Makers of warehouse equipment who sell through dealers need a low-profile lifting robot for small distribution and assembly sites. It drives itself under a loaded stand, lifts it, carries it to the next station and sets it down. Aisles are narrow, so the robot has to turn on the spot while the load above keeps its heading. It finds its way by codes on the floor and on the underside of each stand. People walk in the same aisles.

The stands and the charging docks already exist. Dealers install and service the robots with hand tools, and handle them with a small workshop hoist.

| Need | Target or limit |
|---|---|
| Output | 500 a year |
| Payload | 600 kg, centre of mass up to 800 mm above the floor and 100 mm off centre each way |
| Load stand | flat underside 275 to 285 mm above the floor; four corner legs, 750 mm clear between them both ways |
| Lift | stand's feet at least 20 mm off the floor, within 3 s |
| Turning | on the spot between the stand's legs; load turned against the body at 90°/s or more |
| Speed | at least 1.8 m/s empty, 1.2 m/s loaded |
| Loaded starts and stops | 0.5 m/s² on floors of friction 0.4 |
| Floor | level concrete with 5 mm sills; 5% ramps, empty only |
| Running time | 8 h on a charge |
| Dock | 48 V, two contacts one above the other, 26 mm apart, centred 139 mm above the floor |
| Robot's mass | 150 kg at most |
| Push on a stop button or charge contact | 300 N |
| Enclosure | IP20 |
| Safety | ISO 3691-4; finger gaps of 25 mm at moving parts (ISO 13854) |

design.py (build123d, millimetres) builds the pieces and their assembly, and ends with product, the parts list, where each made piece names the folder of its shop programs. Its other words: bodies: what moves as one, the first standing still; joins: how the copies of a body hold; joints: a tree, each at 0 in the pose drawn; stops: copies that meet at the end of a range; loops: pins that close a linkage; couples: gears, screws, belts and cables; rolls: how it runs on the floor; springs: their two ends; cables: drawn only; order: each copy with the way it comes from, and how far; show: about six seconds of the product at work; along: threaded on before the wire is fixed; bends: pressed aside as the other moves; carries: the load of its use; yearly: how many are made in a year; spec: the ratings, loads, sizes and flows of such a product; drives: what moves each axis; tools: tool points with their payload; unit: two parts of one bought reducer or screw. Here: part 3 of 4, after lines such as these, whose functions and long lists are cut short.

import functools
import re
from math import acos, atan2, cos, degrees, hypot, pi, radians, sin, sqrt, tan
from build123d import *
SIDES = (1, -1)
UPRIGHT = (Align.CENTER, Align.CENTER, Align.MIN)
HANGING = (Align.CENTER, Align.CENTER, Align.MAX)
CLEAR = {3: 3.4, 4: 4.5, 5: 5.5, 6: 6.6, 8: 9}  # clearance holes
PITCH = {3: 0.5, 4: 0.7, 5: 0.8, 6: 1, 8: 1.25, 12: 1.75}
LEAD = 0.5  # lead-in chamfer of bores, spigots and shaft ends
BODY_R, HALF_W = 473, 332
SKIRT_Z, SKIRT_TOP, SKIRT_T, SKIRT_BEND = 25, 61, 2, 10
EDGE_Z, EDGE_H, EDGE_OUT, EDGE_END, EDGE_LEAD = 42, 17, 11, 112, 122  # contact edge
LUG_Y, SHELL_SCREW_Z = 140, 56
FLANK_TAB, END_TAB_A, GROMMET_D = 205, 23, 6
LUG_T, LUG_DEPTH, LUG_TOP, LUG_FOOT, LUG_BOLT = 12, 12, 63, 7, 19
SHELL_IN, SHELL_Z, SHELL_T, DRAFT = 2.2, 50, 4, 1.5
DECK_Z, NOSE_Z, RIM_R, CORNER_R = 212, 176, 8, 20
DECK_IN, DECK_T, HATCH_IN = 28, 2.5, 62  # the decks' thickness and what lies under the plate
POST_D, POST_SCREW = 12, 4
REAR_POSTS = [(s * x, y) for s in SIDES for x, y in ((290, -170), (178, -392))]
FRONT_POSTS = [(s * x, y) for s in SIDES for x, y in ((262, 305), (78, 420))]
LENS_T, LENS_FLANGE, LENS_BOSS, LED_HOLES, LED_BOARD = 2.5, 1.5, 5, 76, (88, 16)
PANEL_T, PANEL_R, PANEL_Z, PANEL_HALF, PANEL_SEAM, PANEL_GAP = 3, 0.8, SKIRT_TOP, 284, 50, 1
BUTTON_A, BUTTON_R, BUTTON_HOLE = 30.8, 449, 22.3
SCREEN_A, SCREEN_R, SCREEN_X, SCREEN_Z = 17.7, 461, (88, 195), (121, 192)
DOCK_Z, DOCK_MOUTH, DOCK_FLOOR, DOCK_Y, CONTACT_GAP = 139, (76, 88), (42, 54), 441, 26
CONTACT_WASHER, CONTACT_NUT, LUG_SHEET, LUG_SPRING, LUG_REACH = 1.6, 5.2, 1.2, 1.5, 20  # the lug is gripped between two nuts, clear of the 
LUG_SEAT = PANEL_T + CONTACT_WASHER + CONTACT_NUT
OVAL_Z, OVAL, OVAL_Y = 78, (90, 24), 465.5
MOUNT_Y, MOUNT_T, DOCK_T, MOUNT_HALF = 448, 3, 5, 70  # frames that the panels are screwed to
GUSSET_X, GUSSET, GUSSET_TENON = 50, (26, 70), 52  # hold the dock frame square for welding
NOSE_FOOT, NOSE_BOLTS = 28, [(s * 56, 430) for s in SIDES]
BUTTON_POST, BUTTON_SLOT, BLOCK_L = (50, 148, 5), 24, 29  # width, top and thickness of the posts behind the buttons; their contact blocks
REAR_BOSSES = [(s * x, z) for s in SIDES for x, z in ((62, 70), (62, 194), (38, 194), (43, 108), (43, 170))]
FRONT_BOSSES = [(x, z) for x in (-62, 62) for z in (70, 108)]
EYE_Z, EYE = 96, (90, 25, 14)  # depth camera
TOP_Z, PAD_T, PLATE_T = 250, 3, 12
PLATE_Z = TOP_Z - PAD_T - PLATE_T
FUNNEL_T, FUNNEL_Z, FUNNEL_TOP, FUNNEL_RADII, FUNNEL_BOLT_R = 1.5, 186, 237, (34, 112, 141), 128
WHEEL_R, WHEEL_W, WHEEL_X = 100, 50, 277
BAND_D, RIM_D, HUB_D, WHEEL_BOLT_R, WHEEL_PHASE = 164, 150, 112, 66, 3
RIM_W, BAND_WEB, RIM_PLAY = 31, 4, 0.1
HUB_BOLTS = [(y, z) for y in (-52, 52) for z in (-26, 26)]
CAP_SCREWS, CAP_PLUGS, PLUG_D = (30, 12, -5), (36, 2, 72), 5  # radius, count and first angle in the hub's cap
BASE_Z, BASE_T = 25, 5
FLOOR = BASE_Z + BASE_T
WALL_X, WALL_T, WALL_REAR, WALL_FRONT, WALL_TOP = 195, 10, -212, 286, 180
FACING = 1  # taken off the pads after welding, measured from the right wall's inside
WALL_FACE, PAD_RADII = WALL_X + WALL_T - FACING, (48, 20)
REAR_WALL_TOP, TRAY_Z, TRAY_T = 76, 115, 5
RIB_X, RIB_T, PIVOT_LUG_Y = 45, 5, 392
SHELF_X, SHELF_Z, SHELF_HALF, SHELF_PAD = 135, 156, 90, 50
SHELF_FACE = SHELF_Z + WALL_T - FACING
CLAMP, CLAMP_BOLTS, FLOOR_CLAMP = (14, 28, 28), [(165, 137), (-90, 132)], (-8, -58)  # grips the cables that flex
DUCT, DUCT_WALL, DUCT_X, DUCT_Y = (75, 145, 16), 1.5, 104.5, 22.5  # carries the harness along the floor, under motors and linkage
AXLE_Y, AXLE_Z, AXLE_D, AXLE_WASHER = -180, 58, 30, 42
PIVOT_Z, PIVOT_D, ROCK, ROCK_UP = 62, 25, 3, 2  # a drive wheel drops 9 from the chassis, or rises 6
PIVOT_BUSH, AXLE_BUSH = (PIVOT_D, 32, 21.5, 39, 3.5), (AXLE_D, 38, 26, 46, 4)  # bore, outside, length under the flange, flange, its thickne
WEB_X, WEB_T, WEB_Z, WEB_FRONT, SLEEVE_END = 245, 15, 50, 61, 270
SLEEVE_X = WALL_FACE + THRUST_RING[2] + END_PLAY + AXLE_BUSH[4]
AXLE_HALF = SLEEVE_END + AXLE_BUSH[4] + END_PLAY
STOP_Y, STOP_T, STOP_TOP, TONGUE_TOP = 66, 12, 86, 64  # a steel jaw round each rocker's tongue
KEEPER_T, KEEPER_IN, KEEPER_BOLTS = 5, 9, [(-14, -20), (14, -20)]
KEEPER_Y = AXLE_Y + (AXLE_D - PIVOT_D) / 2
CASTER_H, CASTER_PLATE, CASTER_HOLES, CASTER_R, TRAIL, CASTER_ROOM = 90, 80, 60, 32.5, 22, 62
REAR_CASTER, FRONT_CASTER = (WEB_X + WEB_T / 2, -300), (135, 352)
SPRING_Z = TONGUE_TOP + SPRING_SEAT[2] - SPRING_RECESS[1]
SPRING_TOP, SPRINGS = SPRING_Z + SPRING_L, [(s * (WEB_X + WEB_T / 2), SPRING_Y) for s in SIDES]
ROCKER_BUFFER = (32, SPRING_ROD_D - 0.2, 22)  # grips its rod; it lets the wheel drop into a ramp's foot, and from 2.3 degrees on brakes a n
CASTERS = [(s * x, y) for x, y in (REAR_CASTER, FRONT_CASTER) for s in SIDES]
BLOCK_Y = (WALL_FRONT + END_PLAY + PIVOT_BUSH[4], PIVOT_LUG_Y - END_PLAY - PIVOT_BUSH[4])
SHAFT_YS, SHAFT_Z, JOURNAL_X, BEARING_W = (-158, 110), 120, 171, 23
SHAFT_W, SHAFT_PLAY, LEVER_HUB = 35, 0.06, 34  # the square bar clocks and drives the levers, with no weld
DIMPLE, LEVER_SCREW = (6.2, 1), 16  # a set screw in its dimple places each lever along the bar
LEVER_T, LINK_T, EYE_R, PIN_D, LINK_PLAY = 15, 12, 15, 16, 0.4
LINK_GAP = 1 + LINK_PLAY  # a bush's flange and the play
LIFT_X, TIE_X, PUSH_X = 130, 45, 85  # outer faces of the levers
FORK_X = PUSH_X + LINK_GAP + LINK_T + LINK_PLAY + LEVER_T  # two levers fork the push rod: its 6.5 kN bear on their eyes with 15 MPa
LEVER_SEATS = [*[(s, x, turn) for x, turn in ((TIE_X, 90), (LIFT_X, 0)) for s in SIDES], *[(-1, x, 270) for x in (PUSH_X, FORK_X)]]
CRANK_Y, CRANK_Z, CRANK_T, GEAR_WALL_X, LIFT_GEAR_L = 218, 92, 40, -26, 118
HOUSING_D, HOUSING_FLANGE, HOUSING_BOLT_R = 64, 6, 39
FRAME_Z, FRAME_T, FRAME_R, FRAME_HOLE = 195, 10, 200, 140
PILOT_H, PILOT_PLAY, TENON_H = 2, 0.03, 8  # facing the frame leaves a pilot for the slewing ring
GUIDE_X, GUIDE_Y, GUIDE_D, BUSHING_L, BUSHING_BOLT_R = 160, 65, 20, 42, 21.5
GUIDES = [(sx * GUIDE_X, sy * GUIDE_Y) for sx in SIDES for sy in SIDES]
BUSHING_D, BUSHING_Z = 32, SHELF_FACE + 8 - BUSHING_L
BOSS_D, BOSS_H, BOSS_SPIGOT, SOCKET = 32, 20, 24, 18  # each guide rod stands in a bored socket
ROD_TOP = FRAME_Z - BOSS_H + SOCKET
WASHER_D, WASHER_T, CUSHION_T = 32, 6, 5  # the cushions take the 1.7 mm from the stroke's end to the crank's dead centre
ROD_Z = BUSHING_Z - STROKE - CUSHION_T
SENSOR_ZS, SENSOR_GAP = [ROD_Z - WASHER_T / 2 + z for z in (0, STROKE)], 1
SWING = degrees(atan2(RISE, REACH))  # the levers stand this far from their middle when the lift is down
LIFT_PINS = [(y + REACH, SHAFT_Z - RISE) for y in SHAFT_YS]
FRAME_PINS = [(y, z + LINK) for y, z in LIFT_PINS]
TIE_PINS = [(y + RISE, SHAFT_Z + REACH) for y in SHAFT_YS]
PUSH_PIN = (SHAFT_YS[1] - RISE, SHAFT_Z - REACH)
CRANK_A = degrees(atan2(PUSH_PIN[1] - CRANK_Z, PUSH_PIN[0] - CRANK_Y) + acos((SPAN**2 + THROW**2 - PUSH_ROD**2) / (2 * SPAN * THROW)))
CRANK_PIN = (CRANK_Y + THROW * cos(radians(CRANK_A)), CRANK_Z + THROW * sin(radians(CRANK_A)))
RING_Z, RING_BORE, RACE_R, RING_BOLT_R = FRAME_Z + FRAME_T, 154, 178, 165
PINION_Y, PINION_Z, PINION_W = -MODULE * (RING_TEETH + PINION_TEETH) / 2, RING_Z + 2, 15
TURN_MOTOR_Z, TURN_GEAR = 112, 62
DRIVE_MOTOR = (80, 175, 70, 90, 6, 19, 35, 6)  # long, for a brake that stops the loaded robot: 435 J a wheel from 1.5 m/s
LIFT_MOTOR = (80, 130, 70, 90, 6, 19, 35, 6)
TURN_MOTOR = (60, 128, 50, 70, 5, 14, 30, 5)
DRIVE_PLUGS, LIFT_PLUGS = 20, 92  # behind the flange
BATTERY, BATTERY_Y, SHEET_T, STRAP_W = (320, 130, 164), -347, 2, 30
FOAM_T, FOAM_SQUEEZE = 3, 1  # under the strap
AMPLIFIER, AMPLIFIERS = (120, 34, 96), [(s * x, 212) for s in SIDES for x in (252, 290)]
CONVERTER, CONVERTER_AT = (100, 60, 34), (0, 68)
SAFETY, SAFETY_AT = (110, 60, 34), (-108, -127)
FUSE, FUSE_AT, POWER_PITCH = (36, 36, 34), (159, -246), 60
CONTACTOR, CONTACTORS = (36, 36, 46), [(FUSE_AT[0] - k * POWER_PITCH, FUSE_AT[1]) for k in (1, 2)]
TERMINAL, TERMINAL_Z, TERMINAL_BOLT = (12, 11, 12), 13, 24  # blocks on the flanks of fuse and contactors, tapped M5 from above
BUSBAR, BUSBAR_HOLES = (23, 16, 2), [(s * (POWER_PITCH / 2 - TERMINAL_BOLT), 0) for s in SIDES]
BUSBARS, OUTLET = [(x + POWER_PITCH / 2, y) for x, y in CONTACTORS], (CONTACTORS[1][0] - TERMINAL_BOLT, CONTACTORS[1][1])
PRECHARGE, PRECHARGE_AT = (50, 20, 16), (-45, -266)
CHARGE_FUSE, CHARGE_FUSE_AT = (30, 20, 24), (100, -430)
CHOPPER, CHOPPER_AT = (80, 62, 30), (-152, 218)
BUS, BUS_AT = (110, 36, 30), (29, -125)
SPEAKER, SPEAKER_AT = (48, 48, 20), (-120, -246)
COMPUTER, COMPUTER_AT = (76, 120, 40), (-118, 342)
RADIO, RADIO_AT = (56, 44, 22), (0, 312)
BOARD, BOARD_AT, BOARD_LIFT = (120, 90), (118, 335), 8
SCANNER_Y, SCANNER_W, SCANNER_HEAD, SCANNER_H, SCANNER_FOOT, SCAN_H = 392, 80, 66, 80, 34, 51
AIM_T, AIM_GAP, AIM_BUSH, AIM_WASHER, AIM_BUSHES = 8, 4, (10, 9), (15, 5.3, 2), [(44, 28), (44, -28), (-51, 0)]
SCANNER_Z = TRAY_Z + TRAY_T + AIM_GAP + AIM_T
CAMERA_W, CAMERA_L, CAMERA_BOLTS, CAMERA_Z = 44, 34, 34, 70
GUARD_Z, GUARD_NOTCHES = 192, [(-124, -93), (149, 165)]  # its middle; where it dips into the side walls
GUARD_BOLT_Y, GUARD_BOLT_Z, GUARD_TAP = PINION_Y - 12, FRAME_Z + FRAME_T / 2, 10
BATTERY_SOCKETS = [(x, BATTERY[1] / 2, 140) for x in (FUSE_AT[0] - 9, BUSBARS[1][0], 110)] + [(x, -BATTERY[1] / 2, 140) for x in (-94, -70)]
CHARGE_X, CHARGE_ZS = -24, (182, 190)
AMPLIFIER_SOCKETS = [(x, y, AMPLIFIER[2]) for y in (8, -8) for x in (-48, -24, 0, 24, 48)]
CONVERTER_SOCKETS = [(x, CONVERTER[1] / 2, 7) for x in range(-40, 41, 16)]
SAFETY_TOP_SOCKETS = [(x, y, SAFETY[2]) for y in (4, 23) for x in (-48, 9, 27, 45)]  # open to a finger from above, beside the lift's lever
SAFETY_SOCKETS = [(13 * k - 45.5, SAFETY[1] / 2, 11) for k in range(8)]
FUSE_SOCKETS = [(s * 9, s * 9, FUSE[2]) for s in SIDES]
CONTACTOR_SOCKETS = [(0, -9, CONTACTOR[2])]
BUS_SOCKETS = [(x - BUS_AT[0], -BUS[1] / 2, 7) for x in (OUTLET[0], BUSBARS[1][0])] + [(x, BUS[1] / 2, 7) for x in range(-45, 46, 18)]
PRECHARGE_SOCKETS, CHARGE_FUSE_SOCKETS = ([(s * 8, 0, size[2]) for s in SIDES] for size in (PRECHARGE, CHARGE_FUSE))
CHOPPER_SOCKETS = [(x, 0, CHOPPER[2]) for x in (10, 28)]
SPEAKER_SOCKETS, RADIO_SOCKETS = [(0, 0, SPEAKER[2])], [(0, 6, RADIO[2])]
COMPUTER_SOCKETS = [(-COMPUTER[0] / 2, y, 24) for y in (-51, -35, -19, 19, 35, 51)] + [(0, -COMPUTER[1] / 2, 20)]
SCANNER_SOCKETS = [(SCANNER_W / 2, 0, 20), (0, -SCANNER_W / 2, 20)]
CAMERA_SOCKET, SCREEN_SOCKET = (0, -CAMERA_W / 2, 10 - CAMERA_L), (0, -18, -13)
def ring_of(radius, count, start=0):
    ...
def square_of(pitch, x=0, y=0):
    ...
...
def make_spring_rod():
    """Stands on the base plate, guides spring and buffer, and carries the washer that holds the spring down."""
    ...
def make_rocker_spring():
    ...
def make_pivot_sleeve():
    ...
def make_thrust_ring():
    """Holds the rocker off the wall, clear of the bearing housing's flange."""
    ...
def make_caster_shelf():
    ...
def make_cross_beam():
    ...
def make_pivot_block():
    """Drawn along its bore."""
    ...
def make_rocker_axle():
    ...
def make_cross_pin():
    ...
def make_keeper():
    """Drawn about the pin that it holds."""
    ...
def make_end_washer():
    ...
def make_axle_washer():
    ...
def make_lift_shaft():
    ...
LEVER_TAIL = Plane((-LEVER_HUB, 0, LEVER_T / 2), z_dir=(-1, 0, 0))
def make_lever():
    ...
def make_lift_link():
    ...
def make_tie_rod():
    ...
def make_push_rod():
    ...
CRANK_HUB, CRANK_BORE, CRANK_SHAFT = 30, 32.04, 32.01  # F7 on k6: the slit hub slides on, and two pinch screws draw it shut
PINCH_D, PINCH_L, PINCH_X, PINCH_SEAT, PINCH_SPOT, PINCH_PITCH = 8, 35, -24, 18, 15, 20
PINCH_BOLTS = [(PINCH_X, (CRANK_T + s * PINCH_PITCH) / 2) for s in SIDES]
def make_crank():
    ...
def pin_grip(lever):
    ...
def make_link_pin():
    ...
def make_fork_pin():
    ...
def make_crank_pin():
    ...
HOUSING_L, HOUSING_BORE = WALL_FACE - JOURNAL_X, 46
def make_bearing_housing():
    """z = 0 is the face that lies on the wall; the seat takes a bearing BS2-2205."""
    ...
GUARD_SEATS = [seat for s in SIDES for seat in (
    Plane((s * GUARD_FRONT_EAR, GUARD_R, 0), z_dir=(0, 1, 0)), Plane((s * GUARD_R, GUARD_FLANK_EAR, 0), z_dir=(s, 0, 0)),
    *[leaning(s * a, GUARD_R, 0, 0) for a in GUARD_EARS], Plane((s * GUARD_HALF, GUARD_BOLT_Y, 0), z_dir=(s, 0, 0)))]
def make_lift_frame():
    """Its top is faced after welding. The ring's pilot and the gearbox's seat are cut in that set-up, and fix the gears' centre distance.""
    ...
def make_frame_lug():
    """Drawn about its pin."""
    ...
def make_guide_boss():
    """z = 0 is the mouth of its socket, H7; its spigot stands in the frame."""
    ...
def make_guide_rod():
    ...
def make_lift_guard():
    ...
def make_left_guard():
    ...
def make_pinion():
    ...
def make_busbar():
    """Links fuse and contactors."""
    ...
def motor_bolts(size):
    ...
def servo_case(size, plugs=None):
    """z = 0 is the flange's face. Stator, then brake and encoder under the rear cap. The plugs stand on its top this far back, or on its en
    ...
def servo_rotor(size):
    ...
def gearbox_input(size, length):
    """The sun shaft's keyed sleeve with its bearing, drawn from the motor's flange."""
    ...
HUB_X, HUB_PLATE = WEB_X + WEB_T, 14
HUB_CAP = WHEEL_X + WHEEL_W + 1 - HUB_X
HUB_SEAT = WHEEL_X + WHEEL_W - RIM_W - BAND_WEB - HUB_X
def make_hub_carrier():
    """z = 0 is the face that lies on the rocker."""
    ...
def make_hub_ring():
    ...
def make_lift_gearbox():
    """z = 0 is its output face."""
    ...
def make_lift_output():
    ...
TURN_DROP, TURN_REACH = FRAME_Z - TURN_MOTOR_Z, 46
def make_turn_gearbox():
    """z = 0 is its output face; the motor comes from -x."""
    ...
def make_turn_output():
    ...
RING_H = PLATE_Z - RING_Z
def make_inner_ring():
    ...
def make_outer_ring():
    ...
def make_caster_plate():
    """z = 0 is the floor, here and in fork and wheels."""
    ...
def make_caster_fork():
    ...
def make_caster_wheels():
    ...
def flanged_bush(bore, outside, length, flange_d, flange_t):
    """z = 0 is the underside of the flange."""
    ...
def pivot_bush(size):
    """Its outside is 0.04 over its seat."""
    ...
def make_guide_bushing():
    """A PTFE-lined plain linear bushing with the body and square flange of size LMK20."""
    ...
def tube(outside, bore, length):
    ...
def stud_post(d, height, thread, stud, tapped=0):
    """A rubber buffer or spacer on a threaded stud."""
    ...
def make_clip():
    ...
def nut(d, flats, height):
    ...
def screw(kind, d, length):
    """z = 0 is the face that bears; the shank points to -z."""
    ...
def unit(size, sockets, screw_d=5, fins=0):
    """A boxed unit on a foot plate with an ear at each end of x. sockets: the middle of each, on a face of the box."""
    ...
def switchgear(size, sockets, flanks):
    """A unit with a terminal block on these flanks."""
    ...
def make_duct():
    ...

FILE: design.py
def ring_lug(screw_d, barrel):
    """Its barrel points along x."""
    with BuildPart() as p:
        with BuildSketch():
            Circle(5.5)
            Rectangle(LUG_REACH - 8, 5, align=(Align.MIN, Align.CENTER))
            circles([(0, 0)], screw_d + 0.4)
        extrude(amount=LUG_SHEET)
        with Locations((LUG_REACH - 5, 0, LUG_SHEET / 2)):
            Cylinder(barrel / 2, 10, rotation=(0, 90, 0))
    return p.part


def make_battery():
    """Its two handles lie folded in its lid."""
    with BuildPart() as p:
        Box(*BATTERY, align=UPRIGHT)
        fillet(p.edges().filter_by(Axis.Z), 12)
        fillet(p.faces().filter_by(Plane.XY).edges(), 4)
        with BuildSketch(Plane.XY.offset(BATTERY[2])), Locations(*[(s * 100, 0) for s in SIDES]):
            RectangleRounded(76, 116, 10)
        extrude(amount=-10, mode=Mode.SUBTRACT)
        with BuildSketch(Plane.XY.offset(BATTERY[2] - 10)), Locations(*[(s * 110, 0) for s in SIDES]):
            RectangleRounded(50, 110, 10)
            RectangleRounded(34, 94, 3, mode=Mode.SUBTRACT)
        extrude(amount=8)
        with Locations(*BATTERY_SOCKETS):
            Box(16, 16, 16)
        with Locations((CHARGE_X, 6 - BATTERY[1] / 2, sum(CHARGE_ZS) / 2 - FLOOR - SHEET_T)):
            Box(16, 29, 18, align=(Align.MAX, Align.MAX, Align.CENTER))
    return p.part


def make_battery_foam():
    with BuildPart() as p:
        Box(TRAY_W, STRAP_W, FOAM_T, align=UPRIGHT)
    return p.part


def make_scanner():
    with BuildPart() as p:
        with BuildSketch():
            RectangleRounded(SCANNER_W, SCANNER_W, 30)
        extrude(amount=SCANNER_FOOT)
        head = SCANNER_HEAD / 2
        revolve(half_section([(0, SCANNER_FOOT), (head, SCANNER_FOOT), (head, SCAN_H - 10), (head - 6, SCAN_H - 10), (head - 1, SCAN_H + 14), (head, SCAN_H + 14),
                              (head, SCANNER_H - 2), (head - 2, SCANNER_H), (0, SCANNER_H)]), Axis.Z)
        drill(SCANNER_BOLTS, 10, 5, 10)
        with Locations(*SCANNER_SOCKETS):
            Box(12, 12, 12)
    return p.part


def make_aiming_bush():
    with BuildPart() as p:
        Cylinder(AIM_BUSH[0] / 2, AIM_BUSH[1], align=UPRIGHT)
        chamfer(p.edges().filter_by(GeomType.CIRCLE), LEAD)
        with BuildSketch():
            RegularPolygon(3, 6, major_radius=False)
        extrude(amount=AIM_BUSH[1], mode=Mode.SUBTRACT)
    return p.part


def make_code_camera():
    """z = 0 is its face, from which the lens and its ring of LEDs stand out."""
    with BuildPart() as p:
        with BuildSketch():
            RectangleRounded(CAMERA_W, CAMERA_W, 4)
        extrude(amount=-CAMERA_L)
        Cylinder(12.5, 8, align=UPRIGHT)
        drill([(0, 0)], 8, 14, 2)
        drill(square_of(CAMERA_BOLTS), 0, 3, 8)
        with Locations(CAMERA_SOCKET):
            Box(12, 12, 12)
    return p.part


def make_depth_camera():
    with BuildPart() as p:
        with BuildSketch():
            SlotOverall(*EYE[:2])
        extrude(amount=EYE[2])
        drill([(x, 0) for x in (-28, 0, 28)], EYE[2], 11, 1)
        drill([(x, 0) for x, _ in EYE_BOLTS], 7, 3, 7)
        Box(14, 10, 8, align=HANGING)
    return p.part


def make_screen():
    """z = 0 is the back of its cover glass, which is taped into the pocket from outside."""
    with BuildPart() as p:
        with BuildSketch():
            RectangleRounded(106, 66, 3)
        extrude(amount=3)
        Box(82, 54, 9, align=HANGING)
        with Locations(SCREEN_SOCKET):
            Box(12, 12, 8)
    return p.part


def make_dock_sensor():
    with BuildPart() as p:
        Box(26, 20, 10, align=HANGING)
        Box(12, 12, PANEL_T + 1, align=UPRIGHT)
    return p.part


def make_stop_button():
    """z = 0 is the floor of the pocket; M22 barrel for a 22.3 hole."""
    with BuildPart() as p:
        revolve(half_section([(0, -20), (11, -20), (11, 1), (14, 1), (14, 9), (11, 9), (11, 14), (15, 16), (15, 25), (12, 28), (0, 29)]), Axis.Z)
    return p.part


def make_push_button():
    with BuildPart() as p:
        revolve(half_section([(0, -20), (11, -20), (11, 0), (14.5, 0), (14.5, 5), (13, 7), (11, 7), (11, 6), (0, 6)]), Axis.Z)
    return p.part


def make_release_switch():
    with BuildPart() as p:
        add(make_push_button())
        drill([(0, 0)], 6, 14, 1)
        with Locations((0, 0, 5)):
            Box(2, 9, 6, align=HANGING, mode=Mode.SUBTRACT)
    return p.part


def make_contact_block():
    """Lies behind the post; the button's barrel screws into it."""
    with BuildPart() as p:
        Cylinder(15, 8, align=HANGING)
        with Locations((0, 0, -8)):
            Box(28, 28, BLOCK_L - 8, align=HANGING)
        drill([(0, 0)], 0, 22, 16)
    return p.part


CLAMP_HOLES = [(6, 8, 20), (4, -8, 20)]  # diameter, y and z for a motor's cable and its encoder's

def make_cable_clamp():
    """z = 0 lies on the wall; both halves are drawn as one"""
    with BuildPart() as p:
        Box(*CLAMP, align=UPRIGHT)
        drill([(0, 0)], CLAMP[2], CLEAR[5], CLAMP[2])
        for d, y, z in CLAMP_HOLES:
            drill([(y, z)], CLAMP[0], d, 2 * CLAMP[0], Plane.YZ)
    return p.part


def make_sensor():
    """z = 0 is its sensing face; M12 x 1."""
    with BuildPart() as p:
        Cylinder(6, 36, align=HANGING)
    return p.part


def make_radio():
    with BuildPart() as p:
        add(unit(RADIO, RADIO_SOCKETS, 4))
        with Locations(*[(s * 20, -16, RADIO[2]) for s in SIDES]):
            Cone(4, 3, 50, align=UPRIGHT)
    return p.part


def make_controller_board():
    with BuildPart() as p:
        with BuildSketch():
            RectangleRounded(*BOARD, 3)
            circles(BOARD_HOLES, 3.2)
        extrude(amount=1.6)
    return p.part


# ---- Places

def at(x, y, z, turn=0):
    return Location((x, y, z), (0, 0, turn))


def across(x, y, z, way=1, turn=0):
    """The piece's z along way * x, and its x turned from +y toward +z."""
    return Location(Plane((x, y, z), x_dir=(0, cos(radians(turn)), sin(radians(turn))), z_dir=(way, 0, 0)))


def along(x, y, z, way=1):
    """The piece's z along way * y, and its y up."""
    return Location(Plane((x, y, z), x_dir=(-way, 0, 0), z_dir=(0, way, 0)))


def upright(side, x, thickness, y=0, z=0, turn=0):
    """A plate drawn in (y, z) that lies from x outward on this side."""
    return across(x if side > 0 else -x - thickness, y, z, 1, turn)


def bar(side, x, start, end):
    return upright(side, x + LINK_GAP, LINK_T, *start, degrees(atan2(end[1] - start[1], end[0] - start[0])))


def spread(places, points, z=0, flip=False):
    """The places of screws at these points of each place."""
    return [place * Pos(x, y, z) * (OVER if flip else Pos()) for place in places for x, y in points]


OVER, ROUND, HERE = Rot(180, 0, 0), Rot(0, 0, 180), [Pos()]
AXLES = [across(s * WEB_X, 0, WHEEL_R, s, 90 - 90 * s) for s in SIDES]
DRIVES = [axle * Rot(0, 0, -90 * s) for axle, s in zip(AXLES, SIDES)]  # the motors' plugs look forward
WHEELS = [across(s * WHEEL_X, 0, WHEEL_R, s, WHEEL_PHASE) for s in SIDES]
SWIVELS = [at(*p, 0, 180) for p in CASTERS]
HOUSINGS = [across(s * WALL_FACE, y, SHAFT_Z, s) for y in SHAFT_YS for s in SIDES]
KEEPERS = [across(WALL_X - KEEPER_T, KEEPER_Y, AXLE_Z, 1, 90), along(0, PIVOT_LUG_Y + WALL_T, PIVOT_Z) * ROUND]
LIFT_GEAR_AT = across(GEAR_WALL_X, CRANK_Y, CRANK_Z, -1, 180)
LIFT_MOTOR_AT = LIFT_GEAR_AT * Pos(0, 0, -LIFT_GEAR_L)
CRANK_AT = across(-PUSH_X, CRANK_Y, CRANK_Z, 1, CRANK_A)
TURN_MOTOR_AT = across(-TURN_REACH, PINION_Y, TURN_MOTOR_Z)
CLAMPS = [*[across(s * (WALL_X + WALL_T), *CLAMP_BOLTS[0], s) for s in SIDES], across(-WALL_X - WALL_T, *CLAMP_BOLTS[1], -1, 180), at(*FLOOR_CLAMP, FLOOR, 90)]
CAMERAS = [at(0, 0, FUNNEL_Z), at(0, 0, CAMERA_Z) * OVER]
LIGHTS = [end * Location(light_plane(s, top)) for end, top in ((ROUND, DECK_Z), (Pos(), NOSE_Z)) for s in SIDES]
LIGHT_BOARDS = spread(LIGHTS, [(0, 0)], -SHELL_T - LENS_FLANGE - LENS_BOSS - 1.6)
SCREEN_AT = Location(facing(SCREEN_A, SCREEN_R, sum(SCREEN_Z) / 2)) * Pos(1.4, 0)
SENSORS = [across(GUIDE_X + WASHER_D / 2 + SENSOR_GAP, -GUIDE_Y, z, -1) for z in SENSOR_ZS]
CONTACTS = [along(0, -DOCK_Y, DOCK_Z + s * CONTACT_GAP / 2, -1) for s in SIDES]
MAIN_LUG_AT = at(*OUTLET, FLOOR + TERMINAL_Z, 90)
BUTTONS = [Location(BUTTON_SEATS["screen"][0]), ROUND * Location(BUTTON_SEATS["front"][0]),  # the two stop buttons
           Location(BUTTON_SEATS["switch"][0]), ROUND * Location(BUTTON_SEATS["front"][1]), Location(BUTTON_SEATS["switch"][1])]  # power, reset and brake release
# Pivots of the linkage: side, outer face of the lever, (y, z), the way that the clip comes from
PIVOTS = [*[(s, TIE_X, p, 90) for p in TIE_PINS for s in SIDES], *[(s, LIFT_X, p, 0) for p in LIFT_PINS for s in SIDES],
          *[(s, LIFT_X, p, 0) for p in FRAME_PINS for s in SIDES], (-1, PUSH_X, PUSH_PIN, 270), (-1, PUSH_X, CRANK_PIN, 180)]
PIN_HEADS = [across(s * (x + LINK_GAP + LINK_T + LINK_PLAY), *p, s, way + 180) for s, x, p, way in PIVOTS]
PINS = [*[(f"Link pin-{k}", LEVER_T) for k in range(1, len(PIVOTS) - 1)], ("Fork pin-1", LEVER_T), ("Crank pin-1", CRANK_T)]  # with the eye next to its clip
LEVERS = [(y, s, x, turn - SWING) for y in SHAFT_YS for s, x, turn in LEVER_SEATS if x not in (PUSH_X, FORK_X) or y == SHAFT_YS[1]]
LEVERS_AT = [upright(s, x - LEVER_T, LEVER_T, y, SHAFT_Z, turn) for y, s, x, turn in LEVERS]
LEVER_SCREWS = [lever * LEVER_TAIL.offset(SHAFT_W / 2 - DIMPLE[1] + LEVER_SCREW - LEVER_HUB).location for lever in LEVERS_AT]

if __name__ == "__main__":
    def placed(piece, places):
        return [place * piece for place in places]

    assembly = Compound(children=[
        at(0, 0, BASE_Z) * make_base_plate(),  # Base plate-1
        upright(1, WALL_X, WALL_T) * make_side_wall(),  # Side wall-1
        upright(-1, WALL_X, WALL_T) * make_left_wall(),  # Left wall-1
        *placed(make_rocker_stop(), [along(0, STOP_Y + STOP_T, 0, -1), along(0, STOP_Y, 0)]),  # Rocker stop
        along(0, WALL_FRONT - WALL_T, 0) * make_front_wall(),  # Front wall-1
        along(0, WALL_REAR, 0) * make_rear_wall(),  # Rear wall-1
        LIFT_GEAR_AT * Pos(0, 0, -FACING) * make_gearbox_wall(),  # Gearbox wall-1
        along(0, BRACE_Y, 0) * make_brace(),  # Brace-1
        *placed(make_guide_shelf(), [at(s * GUIDE_X, 0, SHELF_Z, 90 - 90 * s) for s in SIDES]),  # Guide shelf
        *placed(make_nose_rib(), [upright(s, RIB_X, RIB_T) for s in SIDES]),  # Nose rib
        along(0, PIVOT_LUG_Y, 0) * make_pivot_lug(),  # Pivot lug-1
        along(0, MOUNT_Y - MOUNT_T, 0) * make_nose_frame(),  # Nose frame-1
        *placed(screw("cap", 5, 8), spread(HERE, NOSE_BOLTS, FLOOR + MOUNT_T)),  # Nose screw
        along(0, DOCK_T - MOUNT_Y, 0, -1) * make_dock_frame(),  # Dock frame-1
        *placed(make_dock_gusset(), [upright(s, GUSSET_X, RIB_T, DOCK_T - MOUNT_Y) for s in SIDES]),  # Dock gusset
        *placed(make_button_post(), [b * Pos(0, -b.position.Z, -PANEL_T - BUTTON_POST[2]) for b in BUTTONS[:4]]),  # Button post
        *placed(make_skirt_lug(), [seat * Pos(LUG_T / 2, 0, -SKIRT_T) * Rot(0, -90, 0) for seat in LUGS]),  # Skirt lug
        *placed(screw("cap", 5, 12), spread(HERE, LUG_BOLTS, FLOOR + LUG_FOOT)),  # Lug screw
        at(0, BATTERY_Y, FLOOR, 90) * make_battery_tray(),  # Battery tray-1

        across(-AXLE_HALF, AXLE_Y, AXLE_Z, 1, 90) * make_rocker_axle(),  # Rocker axle-1
        along(0, WALL_FRONT - WALL_T, PIVOT_Z) * ROUND * make_cross_pin(),  # Cross pin-1
        *placed(make_keeper(), KEEPERS),  # Keeper
        *placed(screw("cap", 5, 12), spread(KEEPERS[:1], KEEPER_BOLTS, 0, True) + spread(KEEPERS[1:], KEEPER_BOLTS, KEEPER_T)),  # Keeper screw
        *placed(make_thrust_ring(), [across(s * WALL_FACE, AXLE_Y, AXLE_Z, s) for s in SIDES]),  # Thrust ring
        *placed(make_rocker_web(), [upright(s, WEB_X, WEB_T) for s in SIDES]),  # Rocker web
        *placed(make_pivot_sleeve(), [across(s * SLEEVE_X, AXLE_Y, AXLE_Z, s) for s in SIDES]),  # Pivot sleeve
        *placed(make_caster_shelf(), [at(*p, CASTER_H) for p in CASTERS[:2]]),  # Caster shelf
        *placed(make_spring_seat(), spread(HERE, SPRINGS, TONGUE_TOP)),  # Spring seat
        *placed(make_spring_rod(), spread(HERE, SPRINGS, FLOOR)),  # Spring rod
        *placed(screw("sunk", 6, 16), spread(HERE, SPRINGS, BASE_Z, True)),  # Spring screw
        *placed(make_rocker_spring(), spread(HERE, SPRINGS, SPRING_Z)),  # Rocker spring
        *placed(tube(*ROCKER_BUFFER), spread(HERE, SPRINGS, FLOOR)),  # Rocker buffer
        at(0, FRONT_CASTER[1], CASTER_H) * make_cross_beam(),  # Cross beam-1
        along(0, BLOCK_Y[0], PIVOT_Z) * make_pivot_block(),  # Pivot block-1
        *placed(pivot_bush(AXLE_BUSH), [across(s * x, AXLE_Y, AXLE_Z, s * way) for s in SIDES for x, way in ((SLEEVE_X, -1), (SLEEVE_END, 1))]),  # Axle bush
        *placed(pivot_bush(PIVOT_BUSH), [along(0, y, PIVOT_Z, way) for y, way in zip(BLOCK_Y, (-1, 1))]),  # Pivot bush
        *placed(make_axle_washer(), [across(s * AXLE_HALF, AXLE_Y, AXLE_Z, s) for s in SIDES]),  # Axle washer
        *placed(make_end_washer(), spread(HERE, GUIDES, ROD_Z, True) + spread(HERE, SPRINGS, SPRING_TOP)),  # End washer
        *placed(screw("sunk", 8, 20), [across(s * (AXLE_HALF + WASHER_T), AXLE_Y, AXLE_Z, s) for s in SIDES]
                + spread(HERE, GUIDES, ROD_Z - WASHER_T, True) + spread(HERE, GUIDES, FRAME_Z + TENON_H) + spread(HERE, SPRINGS, SPRING_TOP + WASHER_T)),  # End screw
        *placed(make_caster_plate(), spread(HERE, CASTERS)),  # Caster plate
        *placed(make_caster_fork(), SWIVELS),  # Caster fork
        *placed(make_caster_wheels(), SWIVELS),  # Caster wheel
        *placed(screw("cap", 8, 16), spread(spread(HERE, CASTERS), square_of(CASTER_HOLES), CASTER_H - 5, True)),  # Caster screw

        *placed(servo_case(DRIVE_MOTOR, DRIVE_PLUGS), DRIVES),  # Drive motor
        *placed(servo_rotor(DRIVE_MOTOR), AXLES),  # Drive rotor
        *placed(gearbox_input(DRIVE_MOTOR, WEB_T + HUB_CAP - 11), AXLES),  # Hub sun
        *placed(make_hub_carrier(), spread(AXLES, [(0, 0)], WEB_T)),  # Hub carrier
        *placed(make_hub_ring(), spread(WHEELS, [(0, 0)], HUB_X - WHEEL_X)),  # Hub ring
        *placed(screw("set", PLUG_D, PLUG_D), spread(WHEELS, ring_of(*CAP_PLUGS), HUB_X + HUB_CAP - WHEEL_X)),  # Hub plug
        *placed(screw("cap", 8, 25), spread(AXLES, HUB_BOLTS, 0, True)),  # Hub screw
        *placed(screw("cap", 6, 20), spread([*AXLES, LIFT_MOTOR_AT], motor_bolts(DRIVE_MOTOR), -10, True)),  # Motor screw
        *placed(make_rim(), spread(WHEELS, [(0, 0)], WHEEL_W - RIM_W)),  # Rim
        *placed(make_tyre_band(), WHEELS),  # Tyre band
        *placed(make_tyre(), WHEELS),  # Tyre
        *placed(screw("cap", 6, 35), spread(WHEELS, ring_of(WHEEL_BOLT_R, 6), WHEEL_W - 9)),  # Wheel screw

        LIFT_GEAR_AT * make_lift_gearbox(),  # Lift gearbox-1
        across(GEAR_WALL_X, CRANK_Y, CRANK_Z, -1, CRANK_A - 90) * make_lift_output(),  # Lift output-1
        LIFT_MOTOR_AT * gearbox_input(LIFT_MOTOR, LIFT_GEAR_L - 40.1),  # Lift sun-1
        LIFT_MOTOR_AT * servo_case(LIFT_MOTOR, LIFT_PLUGS),  # Lift motor-1
        LIFT_MOTOR_AT * servo_rotor(LIFT_MOTOR),  # Lift rotor-1
        *placed(screw("sunk", 8, 25), spread([LIFT_GEAR_AT], LIFT_GEAR_BOLTS, WALL_T - FACING)),  # Lift gear screw
        CRANK_AT * make_crank(),  # Crank-1
        CRANK_AT * Location(Plane.XZ) * Pos(0, CRANK_T / 2, CRANK_SHAFT / 2 + 3 + 10) * screw("set", 6, 10),  # Crank set screw-1
        *placed(screw("cap", PINCH_D, PINCH_L), spread([CRANK_AT * Location(Plane.XZ)], PINCH_BOLTS, PINCH_SEAT)),  # Pinch screw
        *placed(make_lift_shaft(), [across(0, y, SHAFT_Z, 1, -SWING) for y in SHAFT_YS]),  # Lift shaft
        *placed(make_lever(), LEVERS_AT),  # Lever
        *placed(screw("set", 6, LEVER_SCREW), LEVER_SCREWS),  # Lever screw
        *placed(make_bearing_housing(), HOUSINGS),  # Bearing housing
        *placed(tube(52, 34.2, BEARING_W), spread(HOUSINGS, [(0, 0)], -HOUSING_L)),  # Shaft bearing outer
        *placed(tube(33.6, 25, BEARING_W), spread(HOUSINGS, [(0, 0)], -HOUSING_L)),  # Shaft bearing inner
        *placed(screw("cap", 6, 16), spread(HOUSINGS, HOUSING_BOLTS, HOUSING_FLANGE)),  # Housing screw
        *placed(make_tie_rod(), [bar(s, TIE_X, *TIE_PINS) for s in SIDES]),  # Tie rod
        *placed(make_lift_link(), [bar(s, LIFT_X, *ends) for ends in zip(LIFT_PINS, FRAME_PINS) for s in SIDES]),  # Lift link
        bar(-1, PUSH_X, PUSH_PIN, CRANK_PIN) * make_push_rod(),  # Push rod-1
        *placed(flanged_bush(PIN_D, PIN_D + 2.03, 11, 24, 1), spread(PIN_HEADS, [(0, 0)], -LINK_T - LINK_PLAY, True)),  # Link bush
        *placed(make_link_pin(), PIN_HEADS[:-2]),  # Link pin
        PIN_HEADS[-2] * Pos(0, 0, LEVER_T) * make_fork_pin(),  # Fork pin-1
        PIN_HEADS[-1] * make_crank_pin(),  # Crank pin-1
        *placed(make_clip(), [head * Pos(0, 0, -pin_grip(eye) - 1.32) for head, (_, eye) in zip(PIN_HEADS, PINS)]),  # Pin clip
        at(0, 0, FRAME_Z) * make_lift_frame(),  # Lift frame-1
        *placed(make_frame_lug(), [upright(s, LIFT_X - LEVER_T, LEVER_T, *p) for p in FRAME_PINS for s in SIDES]),  # Frame lug
        *placed(make_guide_boss(), spread(HERE, GUIDES, FRAME_Z - BOSS_H)),  # Guide boss
        at(0, 0, GUARD_Z) * make_lift_guard(),  # Lift guard-1
        at(0, 0, GUARD_Z) * Rot(0, 180, 0) * make_left_guard(),  # Left guard-1
        *placed(screw("sunk", 3, 10), [at(0, 0, GUARD_BOLT_Z) * seat.offset(SHEET_T).location for seat in GUARD_SEATS]),  # Guard screw
        *placed(make_guide_rod(), spread(HERE, GUIDES, ROD_Z)),  # Guide rod
        *placed(tube(WASHER_D, GUIDE_D, CUSHION_T), spread(HERE, GUIDES, ROD_Z)),  # Cushion
        *placed(make_guide_bushing(), spread(HERE, GUIDES, SHELF_FACE)),  # Guide bushing
        *placed(screw("cap", 5, 16), spread(spread(HERE, GUIDES), BUSHING_BOLTS, BUSHING_Z + BUSHING_L)),  # Bushing screw
        *placed(stud_post(30, FRAME_Z - SHELF_FACE, 8, 10), [at(s * GUIDE_X, 0, SHELF_FACE) for s in SIDES]),  # Rest buffer
        *placed(make_sensor(), SENSORS),  # Proximity sensor
        *placed(nut(12, 17, 4), [across(WALL_X + WALL_T, -GUIDE_Y, z) for z in SENSOR_ZS]),  # Sensor nut

        at(0, PINION_Y, FRAME_Z) * make_turn_gearbox(),  # Turn gearbox-1
        at(0, PINION_Y, FRAME_Z, -90) * make_turn_output(),  # Turn output-1
        TURN_MOTOR_AT * gearbox_input(TURN_MOTOR, TURN_REACH - 11.3),  # Turn sun-1
        TURN_MOTOR_AT * servo_case(TURN_MOTOR),  # Turn motor-1
        TURN_MOTOR_AT * servo_rotor(TURN_MOTOR),  # Turn rotor-1
        *placed(screw("cap", 5, 20), spread([TURN_MOTOR_AT], motor_bolts(TURN_MOTOR), -10, True)),  # Turn motor screw
        *placed(screw("sunk", 5, 20), spread([at(0, PINION_Y, 0)], TURN_GEAR_BOLTS, RING_Z)),  # Turn gear screw
        at(0, PINION_Y, PINION_Z, -90) * make_pinion(),  # Pinion-1
        at(0, PINION_Y, PINION_Z + PINION_W) * tube(20, 5.5, 2),  # Pinion washer-1
        at(0, PINION_Y, PINION_Z + PINION_W + 2) * screw("cap", 5, 12),  # Pinion screw-1
        at(0, 0, RING_Z) * make_inner_ring(),  # Slewing inner ring-1
        at(0, 0, RING_Z) * make_outer_ring(),  # Slewing outer ring-1
        *placed(screw("cap", 8, 25), spread(HERE, RING_BOLTS, PLATE_Z - 13)),  # Ring screw
        at(0, 0, PLATE_Z) * make_load_plate(),  # Load plate-1
        *placed(screw("sunk", 8, 20), spread(HERE, PLATE_BOLTS, PLATE_Z + PLATE_T)),  # Plate screw
        *placed(make_end_pad(), [at(0, 0, TOP_Z - PAD_T, turn) for turn in (0, 180)]),  # End pad
        *placed(make_side_pad(), [at(0, 0, TOP_Z - PAD_T, turn) for turn in (0, 180)]),  # Side pad
        *placed(make_corner_pad(), [place for turn in (0, 180) for place in (at(0, 0, TOP_Z - PAD_T, turn), at(0, 0, TOP_Z, turn) * OVER)]),  # Corner pad
        *placed(stud_post(8, FUNNEL_TOP - RING_Z - PILOT_H, 4, 8, 10), spread(HERE, FUNNEL_BOLTS, RING_Z + PILOT_H)),  # Funnel spacer
        at(0, 0, FUNNEL_Z) * make_funnel(),  # Camera funnel-1
        *placed(screw("button", 4, 8), spread(HERE, FUNNEL_BOLTS, FUNNEL_TOP + FUNNEL_T)),  # Funnel screw
        *placed(make_code_camera(), CAMERAS),  # Code camera
        at(0, 0, FLOOR) * make_camera_bracket(),  # Camera bracket-1
        *placed(screw("cap", 3, 8), spread(CAMERAS[:1], square_of(CAMERA_BOLTS), FUNNEL_T) + spread(CAMERAS[1:], square_of(CAMERA_BOLTS), SHEET_T)
                + [along(x, MOUNT_Y - MOUNT_T, z, -1) for x, z in EYE_BOLTS]),  # Camera screw

        ROUND * make_rear_shell(),  # Rear shell-1
        Pos() * make_front_shell(),  # Front shell-1
        at(0, 0, DECK_Z) * make_rear_deck(),  # Rear deck-1
        at(0, 0, NOSE_Z) * make_front_deck(),  # Front deck-1
        *placed(make_rear_post(), spread(HERE, REAR_POSTS, FLOOR)),  # Rear post
        *placed(make_front_post(), spread(HERE, FRONT_POSTS, FLOOR)),  # Front post
        *placed(screw("sunk", POST_SCREW, 12), spread(HERE, REAR_POSTS, DECK_Z + DECK_T) + spread(HERE, FRONT_POSTS, NOSE_Z + DECK_T)),  # Deck screw
        *placed(screw("sunk", POST_SCREW, 12), spread(HERE, REAR_POSTS + FRONT_POSTS, BASE_Z, True)),  # Post screw
        *placed(make_skirt(), [ROUND, Pos()]),  # Skirt
        *placed(make_skirt_tab(), [seat * Pos(0, FLOOR, -SKIRT_T) * Rot(-90, 0, 0) for seat in TABS]),  # Skirt tab
        *placed(screw("sunk", 5, 10), spread(HERE, TAB_BOLTS, BASE_Z, True)),  # Skirt screw
        *placed(screw("button", 4, 12), [seat * Pos(0, SHELL_SCREW_Z) for seat in LUGS]),  # Shell screw
        *placed(flanged_bush(3, GROMMET_D + 0.1, 4, 8, 1), [across(HALF_W, y, EDGE_Z) for y in (-EDGE_LEAD, EDGE_LEAD)]),  # Grommet
        *placed(make_contact_edge(), [at(0, 0, EDGE_Z, turn) for turn in (180, 0)]),  # Contact edge
        *placed(make_lens(), LIGHTS),  # Lens
        *placed(make_light_board(), LIGHT_BOARDS),  # Light board
        *placed(screw("pan", 2.9, 8), spread(LIGHT_BOARDS, [(s * LED_HOLES / 2, 0) for s in SIDES], 0, True)),  # Light screw
        Pos() * make_screen_panel(),  # Screen panel-1
        Pos() * make_switch_panel(),  # Switch panel-1
        Pos() * make_dock_panel(),  # Dock panel-1
        ROUND * make_front_panel(),  # Front panel-1
        *placed(screw("pan", 3.5, 13), [along(x, DOCK_T - MOUNT_Y, z) for x, z in REAR_BOSSES] + [along(x, MOUNT_Y - MOUNT_T, z, -1) for x, z in FRONT_BOSSES]),  # Panel screw
        SCREEN_AT * make_screen(),  # Screen-1
        along(0, -OVAL_Y, OVAL_Z, -1) * make_oval_bezel(),  # Oval bezel-1
        along(0, PANEL_T - OVAL_Y, OVAL_Z, -1) * make_dock_sensor(),  # Dock sensor-1
        *placed(make_charge_contact(), CONTACTS),  # Charge contact
        *placed(tube(18, 6.4, CONTACT_WASHER), spread(CONTACTS, [(0, 0)], -PANEL_T, True)),  # Contact washer
        *placed(nut(6, 10, CONTACT_NUT), [place for z in (PANEL_T + CONTACT_WASHER, LUG_SEAT + LUG_SHEET + LUG_SPRING) for place in spread(CONTACTS, [(0, 0)], -z, True)]),  # Contact nut
        *placed(ring_lug(6, 6.4), spread(CONTACTS, [(0, 0)], -LUG_SEAT, True)),  # Charge lug
        *placed(tube(14, 6.4, LUG_SPRING), spread(CONTACTS, [(0, 0)], -LUG_SEAT - LUG_SHEET, True)),  # Spring washer
        *placed(make_stop_button(), BUTTONS[:2]),  # Stop button
        *placed(tube(48, BUTTON_HOLE, 1), BUTTONS[:2]),  # Stop collar
        *placed(make_push_button(), BUTTONS[2:4]),  # Push button
        BUTTONS[4] * make_release_switch(),  # Release switch-1
        *placed(make_contact_block(), spread(BUTTONS, [(0, 0)], -PANEL_T - BUTTON_POST[2])),  # Contact block

        at(0, BATTERY_Y, FLOOR + SHEET_T) * make_battery(),  # Battery-1
        at(0, BATTERY_Y, FLOOR) * make_battery_strap(),  # Battery strap-1
        at(0, BATTERY_Y, FLOOR + SHEET_T + BATTERY[2] - FOAM_SQUEEZE) * make_battery_foam(),  # Battery foam-1
        *placed(tube(10, 5.3, 1), spread(HERE, STRAP_BOLTS + BRACKET_BOLTS, FLOOR + SHEET_T)),  # Strap washer
        *placed(screw("cap", 5, 8), spread(HERE, STRAP_BOLTS + BRACKET_BOLTS, FLOOR + SHEET_T + 1)),  # Strap screw

        *placed(make_cable_clamp(), CLAMPS),  # Cable clamp
        *placed(screw("cap", 5, 35), spread(CLAMPS, [(0, 0)], CLAMP[2])),  # Clamp screw
        *placed(make_duct(), [at(s * DUCT_X, DUCT_Y, FLOOR) for s in SIDES]),  # Cable duct
        *placed(unit(AMPLIFIER, AMPLIFIER_SOCKETS), [at(*p, FLOOR, 90) for p in AMPLIFIERS]),  # Servo amplifier
        at(*CONVERTER_AT, FLOOR) * unit(CONVERTER, CONVERTER_SOCKETS, fins=6),  # Converter-1
        at(*SAFETY_AT, FLOOR) * unit(SAFETY, SAFETY_SOCKETS + SAFETY_TOP_SOCKETS),  # Safety controller-1
        at(*FUSE_AT, FLOOR, 90) * switchgear(FUSE, FUSE_SOCKETS, [1]),  # Main fuse-1
        *placed(switchgear(CONTACTOR, CONTACTOR_SOCKETS, SIDES), [at(*p, FLOOR, 90) for p in CONTACTORS]),  # Contactor
        *placed(make_busbar(), spread(HERE, BUSBARS, FLOOR + TERMINAL_Z)),  # Busbar
        MAIN_LUG_AT * ring_lug(5, 8),  # Main lug-1
        *placed(screw("cap", 5, 10), spread(spread(HERE, BUSBARS), BUSBAR_HOLES, FLOOR + TERMINAL_Z + BUSBAR[2]) + [MAIN_LUG_AT * Pos(0, 0, LUG_SHEET)]),  # Terminal screw
        at(*PRECHARGE_AT, FLOOR) * unit(PRECHARGE, PRECHARGE_SOCKETS),  # Precharge resistor-1
        at(*CHARGE_FUSE_AT, FLOOR) * unit(CHARGE_FUSE, CHARGE_FUSE_SOCKETS),  # Charge fuse-1
        at(*CHOPPER_AT, FLOOR, 90) * unit(CHOPPER, CHOPPER_SOCKETS, fins=5),  # Brake chopper-1
        at(*BUS_AT, FLOOR) * unit(BUS, BUS_SOCKETS),  # Distribution block-1
        at(*SPEAKER_AT, FLOOR) * unit(SPEAKER, SPEAKER_SOCKETS),  # Speaker-1
        *placed(screw("cap", 5, 8), spread(HERE, FLOOR_BOLTS, FLOOR + 3)),  # Unit screw
        at(0, 0, TRAY_Z) * make_electronics_tray(),  # Electronics tray-1
        *placed(screw("cap", 5, 12), spread(HERE, TRAY_BOLTS, TRAY_Z + TRAY_T)),  # Tray screw
        at(0, SCANNER_Y, SCANNER_Z) * make_scanner(),  # Laser scanner-1
        at(0, SCANNER_Y, SCANNER_Z - AIM_T) * make_scanner_plate(),  # Scanner plate-1
        *placed(screw("sunk", 5, 16), spread([at(0, SCANNER_Y, 0)], SCANNER_BOLTS, SCANNER_Z - AIM_T, True)),  # Scanner screw
        *placed(make_aiming_bush(), spread(HERE, AIM_BOLTS, TRAY_Z + TRAY_T)),  # Aiming bush
        *placed(tube(*AIM_WASHER), spread(HERE, AIM_BOLTS, SCANNER_Z)),  # Aiming washer
        *placed(screw("cap", 5, 20), spread(HERE, AIM_BOLTS, SCANNER_Z + AIM_WASHER[2])),  # Aiming screw
        at(*COMPUTER_AT, TRAY_Z + TRAY_T, 90) * unit(COMPUTER, COMPUTER_SOCKETS, 4, 12),  # Computer-1
        at(*RADIO_AT, TRAY_Z + TRAY_T) * make_radio(),  # Radio-1
        *placed(screw("cap", 4, 8), spread(HERE, TRAY_UNIT_BOLTS, TRAY_Z + TRAY_T + 3)),  # Computer screw
        *placed(stud_post(5.5, BOARD_LIFT, 3, TRAY_T, 6), spread(HERE, BOARD_BOLTS, TRAY_Z + TRAY_T)),  # Board spacer
        at(*BOARD_AT, TRAY_Z + TRAY_T + BOARD_LIFT) * make_controller_board(),  # Controller board-1
        *placed(screw("cap", 3, 6), spread(HERE, BOARD_BOLTS, TRAY_Z + TRAY_T + BOARD_LIFT + 1.6)),  # Board screw
        along(0, MOUNT_Y, EYE_Z) * make_depth_camera(),  # Depth camera-1
    ])


# ---- The product

def copies(piece, *numbers):
    """Copies of a piece by number: single ones, or (first, last)."""
    return [f"{piece}-{k}" for n in numbers for k in (range(n[0], n[1] + 1) if isinstance(n, tuple) else [n])]


def fours(piece, k):
    return copies(piece, (4 * k - 3, 4 * k))


def made(name, material, finish):
    return {name: {"folder": name.lower().replace(" ", "_"), "material": material, "finish": finish}}


def bought(name, what, finish, grams, threads=(), **more):
    return {name: {"bought": what, "finish": finish, "grams": grams, **({"threads": list(threads)} if threads else {}), **more}}


def tapped(points, z0, z1, d, pitch=None, male=False, plane=Plane.XY):
    ends = lambda x, y, z: list(plane.from_local_coords((x, y, z)))
    return [{"male": male, "d": d, "pitch": pitch or PITCH[d], "from": ends(x, y, z0), "to": ends(x, y, z1)} for x, y in points]


STEEL, PAINT, ZINC, ALU = "structural steel S355", "dark grey paint", "zinc steel", "aluminium 6061-T6"
CENTRE = [(0, 0)]
DRIVE_SERVO = "servo motor 48 V 750 W 2.4 Nm 3000 rpm, 80 flange, with a 24 V spring brake of 3.2 Nm rated for emergency stops of 3 kJ, and two-channel safety encoder"
LIFT_SERVO = "servo motor 48 V 600 W 1.9 Nm 3000 rpm, 80 flange, with 24 V brake and absolute encoder"
TURN_SERVO = "servo motor 48 V 400 W 1.27 Nm 3000 rpm, 60 flange, with 24 V brake and two-channel multi-turn absolute safety encoder"
HUB_GEAR = "planetary hub gearbox 15:1, 100 Nm, with wheel bearings for 5 kN and lip seal"
LIFT_GEAR = "planetary gearbox 200:1, 300 Nm, size 110, with taper roller output bearings for 10 kN"
TURN_GEARBOX = "right-angle planetary gearbox 25:1, 60 Nm, size 62"
SLEWING = "four-point ball slewing ring, 356 race, sealed, flanged, 162 teeth of module 2.5"
SHAFT_BEARING = "sealed spherical roller bearing BS2-2205-2RS, 25 x 52 x 23, 44 kN static"
CASTER = "twin-wheel swivel caster 65 mm, polyurethane, 250 kg"
SCREWS = {  # those that go into metal have a nylon locking patch
    "Lug screw": "ISO4762 M5x12", "Keeper screw": "ISO4762 M5x12", "End screw": "ISO10642 M8x20", "Caster screw": "ISO4762 M8x16", "Hub screw": "ISO4762 M8x25", "Motor screw": "ISO4762 M6x20",
    "Lift gear screw": "ISO10642 M8x25", "Crank set screw": "ISO4026 M6x10", "Lever screw": "ISO4026 M6x16", "Terminal screw": "ISO4762 M5x10", "Housing screw": "ISO4762 M6x16", "Pin clip": "DIN6799 12",
    "Bushing screw": "ISO4762 M5x16", "Turn motor screw": "ISO4762 M5x20", "Turn gear screw": "ISO10642 M5x20", "Pinion screw": "ISO4762 M5x12",
    "Ring screw": "ISO4762 M8x25", "Plate screw": "ISO10642 M8x20", "Funnel screw": "ISO7380 M4x8", "Guard screw": "ISO10642 M3x10", "Camera screw": "ISO4762 M3x8", "Deck screw": "ISO10642 M4x12", "Post screw": "ISO10642 M4x12",
    "Skirt screw": "ISO10642 M5x10", "Shell screw": "ISO7380 M4x12", "Light screw": "TAPPING 2.9x8", "Panel screw": "TAPPING 3.5x13", "Contact nut": "ISO4032 M6",
    "Strap washer": "ISO7089 M5", "Strap screw": "ISO4762 M5x8", "Clamp screw": "ISO4762 M5x35", "Unit screw": "ISO4762 M5x8", "Tray screw": "ISO4762 M5x12", "Computer screw": "ISO4762 M4x8", "Board screw": "ISO4762 M3x6",
    "Nose screw": "ISO4762 M5x8", "Spring screw": "ISO10642 M6x16", "Scanner screw": "ISO10642 M5x16", "Aiming screw": "ISO4762 M5x20",
    "Pinch screw": f"ISO4762 M{PINCH_D}x{PINCH_L}"}  # class 8.8, tightened to 25 Nm
PIECES = {
    **{k: v for name in ("Base plate", "Side wall", "Left wall", "Rocker stop", "Front wall", "Rear wall", "Gearbox wall", "Guide shelf", "Nose rib", "Pivot lug", "Dock frame", "Dock gusset", "Brace", "Skirt lug",
                         "Button post", "Rocker web", "Pivot sleeve", "Caster shelf", "Spring seat", "Cross beam", "Pivot block") for k, v in made(name, STEEL, PAINT).items()},
    **{k: v for name in ("Keeper", "Lever", "Tie rod", "Lift link", "Push rod", "Lift frame", "Frame lug", "Guide boss") for k, v in made(name, STEEL, ZINC).items()},
    **made("Nose frame", "steel DC01", PAINT), **made("Battery tray", "steel DC01", PAINT),
    **made("Battery strap", "steel DC01", ZINC), **made("Camera bracket", "steel DC01", ZINC),
    **made("Lift guard", "aluminium 5052-H32", "#1e2023 paint"), **made("Left guard", "aluminium 5052-H32", "#1e2023 paint"),
    **{k: v for name in ("Rocker axle", "Cross pin", "Link pin", "Fork pin", "Crank pin", "Pinion") for k, v in made(name, "alloy steel 42CrMo4", "blackened steel").items()},
    **{k: v for name in ("End washer", "Axle washer", "Thrust ring", "Spring rod") for k, v in made(name, "free-cutting steel 11SMnPb30", ZINC).items()},
    **made("Crank", "steel C45", "blackened steel"), **made("Lift shaft", "steel C45", "blackened steel"),
    **made("Rocker spring", "spring steel", ZINC), **made("Scanner plate", ALU, "aluminium"),
    **made("Bearing housing", ALU, "aluminium"), **made("Rim", ALU, "#2b2d30 paint"), **made("Tyre band", ALU, "#f26a21 paint"),
    **made("Tyre", "rubber NR", "black rubber"),
    **made("Load plate", ALU, "#1e2023 paint"), **{k: v for name in ("End pad", "Side pad", "Corner pad") for k, v in made(name, "rubber NBR", "#50545c plastic").items()},
    **made("Camera funnel", "aluminium 3003-H14", "#30343a paint"), **made("Electronics tray", "aluminium 5052-H32", "aluminium"),
    **made("Rear shell", "ABS", "white plastic"), **made("Front shell", "ABS", "white plastic"),
    **made("Rear deck", "aluminium 5052-H32", "#484d4d paint"), **made("Front deck", "aluminium 5052-H32", "#484d4d paint"),
    **made("Rear post", ALU, "aluminium"), **made("Front post", ALU, "aluminium"),
    **made("Skirt", "stainless steel 304", "stainless steel"), **made("Oval bezel", "stainless steel 304", "stainless steel"), **made("Lens", "PC", "#5cf5a0 plastic"),
    **{k: v for name in ("Screen panel", "Switch panel", "Front panel") for k, v in made(name, "PC-ABS V0", "#1c2426 plastic").items()},
    **made("Dock panel", "PC-ABS V0", "#24282b plastic"), **made("Charge contact", "brass C360", "nickel"),
    **made("Light board", "FR4", "white plastic"), **made("Controller board", "FR4", "#1f6b3a plastic"),
    **made("Skirt tab", "stainless steel 304", "stainless steel"), **made("Busbar", "copper", "tin"),
    **{name: {"bought": size} for name, size in SCREWS.items()},
    "Wheel screw": {"bought": "ISO4762 M6x35", "finish": "blackened steel"},
    **bought("Contact washer", "washer 6.4 x 18 x 1.6, ISO 7093", ZINC, 3), **bought("Pinion washer", "washer 5.5 x 20 x 2", ZINC, 5),
    **bought("Spring washer", "conical spring washer 6.4 x 14 x 1.5, DIN 6796, drawn flat", ZINC, 1.4),
    **bought("Charge lug", "crimp ring lug 4 mm2 for M6", "tin", 2, material="copper"), **bought("Main lug", "crimp ring lug 10 mm2 for M5", "tin", 4, material="copper"),
    **bought("Rest buffer", "rubber buffer 30 x 30 with stud M8 x 10", "black rubber", 40, tapped(CENTRE, 0, -10, 8, male=True)),
    **bought("Rocker buffer", "push-on bump stop 32 x 22 for a 16 rod, polyurethane of 90 Shore A", "#c8502a plastic", 18, material="TPU"),
    **bought("Aiming bush", "hollow levelling screw M10 x 1 x 9 with a 6 hexagon through it", ZINC, 3, tapped(CENTRE, 0, AIM_BUSH[1], AIM_BUSH[0], 1, True)),
    **bought("Aiming washer", "thick washer 5.3 x 15 x 2, DIN 7349", ZINC, 2.4),
    **bought("Pivot bush", "sintered bronze flanged bush 25 x 32 x 25, ISO 2795", "bronze", 62, material="sintered bronze"),
    **bought("Axle bush", "sintered bronze flanged bush 30 x 38 x 30, ISO 2795", "bronze", 100, material="sintered bronze"),
    **bought("Link bush", "PTFE-lined flanged bush 16 x 18 x 12", "bronze", 7, material="phosphor bronze"),
    **bought("Guide rod", "linear shaft 20 h6 x 127, hardened and ground, both ends tapped M8", "steel", 297,
             tapped(CENTRE, 0, 18, 8) + tapped(CENTRE, ROD_TOP - ROD_Z, ROD_TOP - ROD_Z - 18, 8), material="hardened shaft steel"),
    **bought("Shaft bearing outer", SHAFT_BEARING, "steel", 190), **bought("Shaft bearing inner", SHAFT_BEARING, "steel", 70),
    **bought("Cushion", "rubber washer 20 x 32 x 5, 45 Shore A", "black rubber", 3, material="rubber NBR"),
    **bought("Grommet", "rubber sleeve grommet for a 6 hole and a 3 cable", "black rubber", 0.2, material="rubber NBR"),
    **bought("Cable clamp", "split twin cable clamp for 6 and 4 mm, polypropylene", "black plastic", 9),
    **bought("Cable duct", "self-adhesive cable duct 75 x 16 with clip-on lid, PVC, cut to 145", "#8c8c8c plastic", 50, material="PVC"),
    **bought("Guide bushing", "flanged plain linear bushing 20 x 32 x 42, PTFE-lined, 0.1 play, interchangeable with LMK20", "steel", 180),
    **bought("Caster plate", CASTER, ZINC, 320), **bought("Caster fork", CASTER, ZINC, 450), **bought("Caster wheel", CASTER, "#c8502a plastic", 330),
    **bought("Drive motor", DRIVE_SERVO, "black paint", 2800), **bought("Drive rotor", DRIVE_SERVO, "steel", 950),
    **bought("Lift motor", LIFT_SERVO, "black paint", 2000), **bought("Lift rotor", LIFT_SERVO, "steel", 700),
    **bought("Turn motor", TURN_SERVO, "black paint", 1250), **bought("Turn rotor", TURN_SERVO, "steel", 400),
    **bought("Hub sun", HUB_GEAR, "steel", 250), **bought("Hub carrier", HUB_GEAR, "blackened steel", 2300, tapped(HUB_BOLTS, 0, HUB_PLATE, 8)),
    **bought("Hub ring", HUB_GEAR, "#3a3d40 paint", 1900, tapped(ring_of(WHEEL_BOLT_R, 6), HUB_SEAT, HUB_SEAT - 12, 6)), **bought("Hub plug", HUB_GEAR, "steel", 0.7),
    **bought("Lift gearbox", LIFT_GEAR, "aluminium", 4800, tapped(LIFT_GEAR_BOLTS, 0, -18, 8) + tapped(motor_bolts(LIFT_MOTOR), -LIFT_GEAR_L, 14 - LIFT_GEAR_L, 6)),
    **bought("Lift output", LIFT_GEAR, "steel", 1200), **bought("Lift sun", LIFT_GEAR, "steel", 280),
    **bought("Turn gearbox", TURN_GEARBOX, "aluminium", 1400, tapped(TURN_GEAR_BOLTS, 0, -14, 5)
             + tapped(motor_bolts(TURN_MOTOR), 0, -14, 5, plane=Plane((-TURN_REACH, 0, -TURN_DROP), x_dir=(0, -1, 0), z_dir=(-1, 0, 0)))),
    **bought("Turn output", TURN_GEARBOX, "steel", 480, tapped(CENTRE, PINION_Z + PINION_W - FRAME_Z - 1, PINION_Z + PINION_W - FRAME_Z - 16, 5)),
    **bought("Turn sun", TURN_GEARBOX, "steel", 70),
    **bought("Slewing inner ring", SLEWING, "steel", 4600), **bought("Slewing outer ring", SLEWING, "steel", 7400, tapped(PLATE_BOLTS, RING_H, RING_H - 10, 8)),
    **bought("Proximity sensor", "inductive safety sensor M12 x 1, 24 V, two tested outputs, range 2 mm", "nickel", 22, tapped(CENTRE, 0, -36, 12, 1, True)),
    **bought("Sensor nut", "lock nut M12 x 1, 17 across flats, 4 thick", "nickel", 4, tapped(CENTRE, 0, 4, 12, 1)),
    **bought("Funnel spacer", "spacer M4 x 30, male-female", "nickel", 10, tapped(CENTRE, 0, -8, 4, male=True) + tapped(CENTRE, 30, 20, 4)),
    **bought("Board spacer", "spacer M3 x 8, male-female", "nickel", 2, tapped(CENTRE, 0, -TRAY_T, 3, male=True) + tapped(CENTRE, BOARD_LIFT, BOARD_LIFT - 6, 3)),
    **bought("Code camera", "code reading camera with LED ring, 24 V 3 W, Ethernet", "black plastic", 130, tapped(square_of(CAMERA_BOLTS), 0, -8, 3)),
    **bought("Depth camera", "depth camera, USB, 5 V 2 W", "black plastic", 70, tapped([(x, 0) for x, _ in EYE_BOLTS], 0, 7, 3)),
    **bought("Laser scanner", "safety laser scanner 270 degrees with switched fields, 24 V 4 W", "#222222 plastic", 650, tapped(SCANNER_BOLTS, 0, 10, 5)),
    **bought("Contact edge", "safety contact edge 17 x 11, EPDM, switching at 2 mm with 6 mm of overtravel, 8k2 end resistor", "#3a3e46 plastic", 190, material="rubber EPDM"),
    **bought("Screen", "touch display with cover glass 106 x 66, 24 V 3 W", "#8fa8f5 plastic", 140), **bought("Dock sensor", "infrared docking transceiver 24 V 0.5 W", "#8c8c8c plastic", 12),
    **bought("Stop button", "emergency stop head 30 mm, turn to release, for a 22.3 hole", "#d81e28 plastic", 25, tapped(CENTRE, -2, -20, 22, 1, True)),
    **bought("Push button", "push button head for a 22.3 hole", "steel", 20, tapped(CENTRE, -2, -20, 22, 1, True)),
    **bought("Release switch", "key switch head for a 22.3 hole", "steel", 35, tapped(CENTRE, -2, -20, 22, 1, True)),
    **bought("Stop collar", "emergency stop collar 48 mm", "#f2dc1e plastic", 2),
    **bought("Contact block", "switch contact block with ring nut, two channels, 24 V 3 A", "black plastic", 30, tapped(CENTRE, 0, -16, 22, 1)),
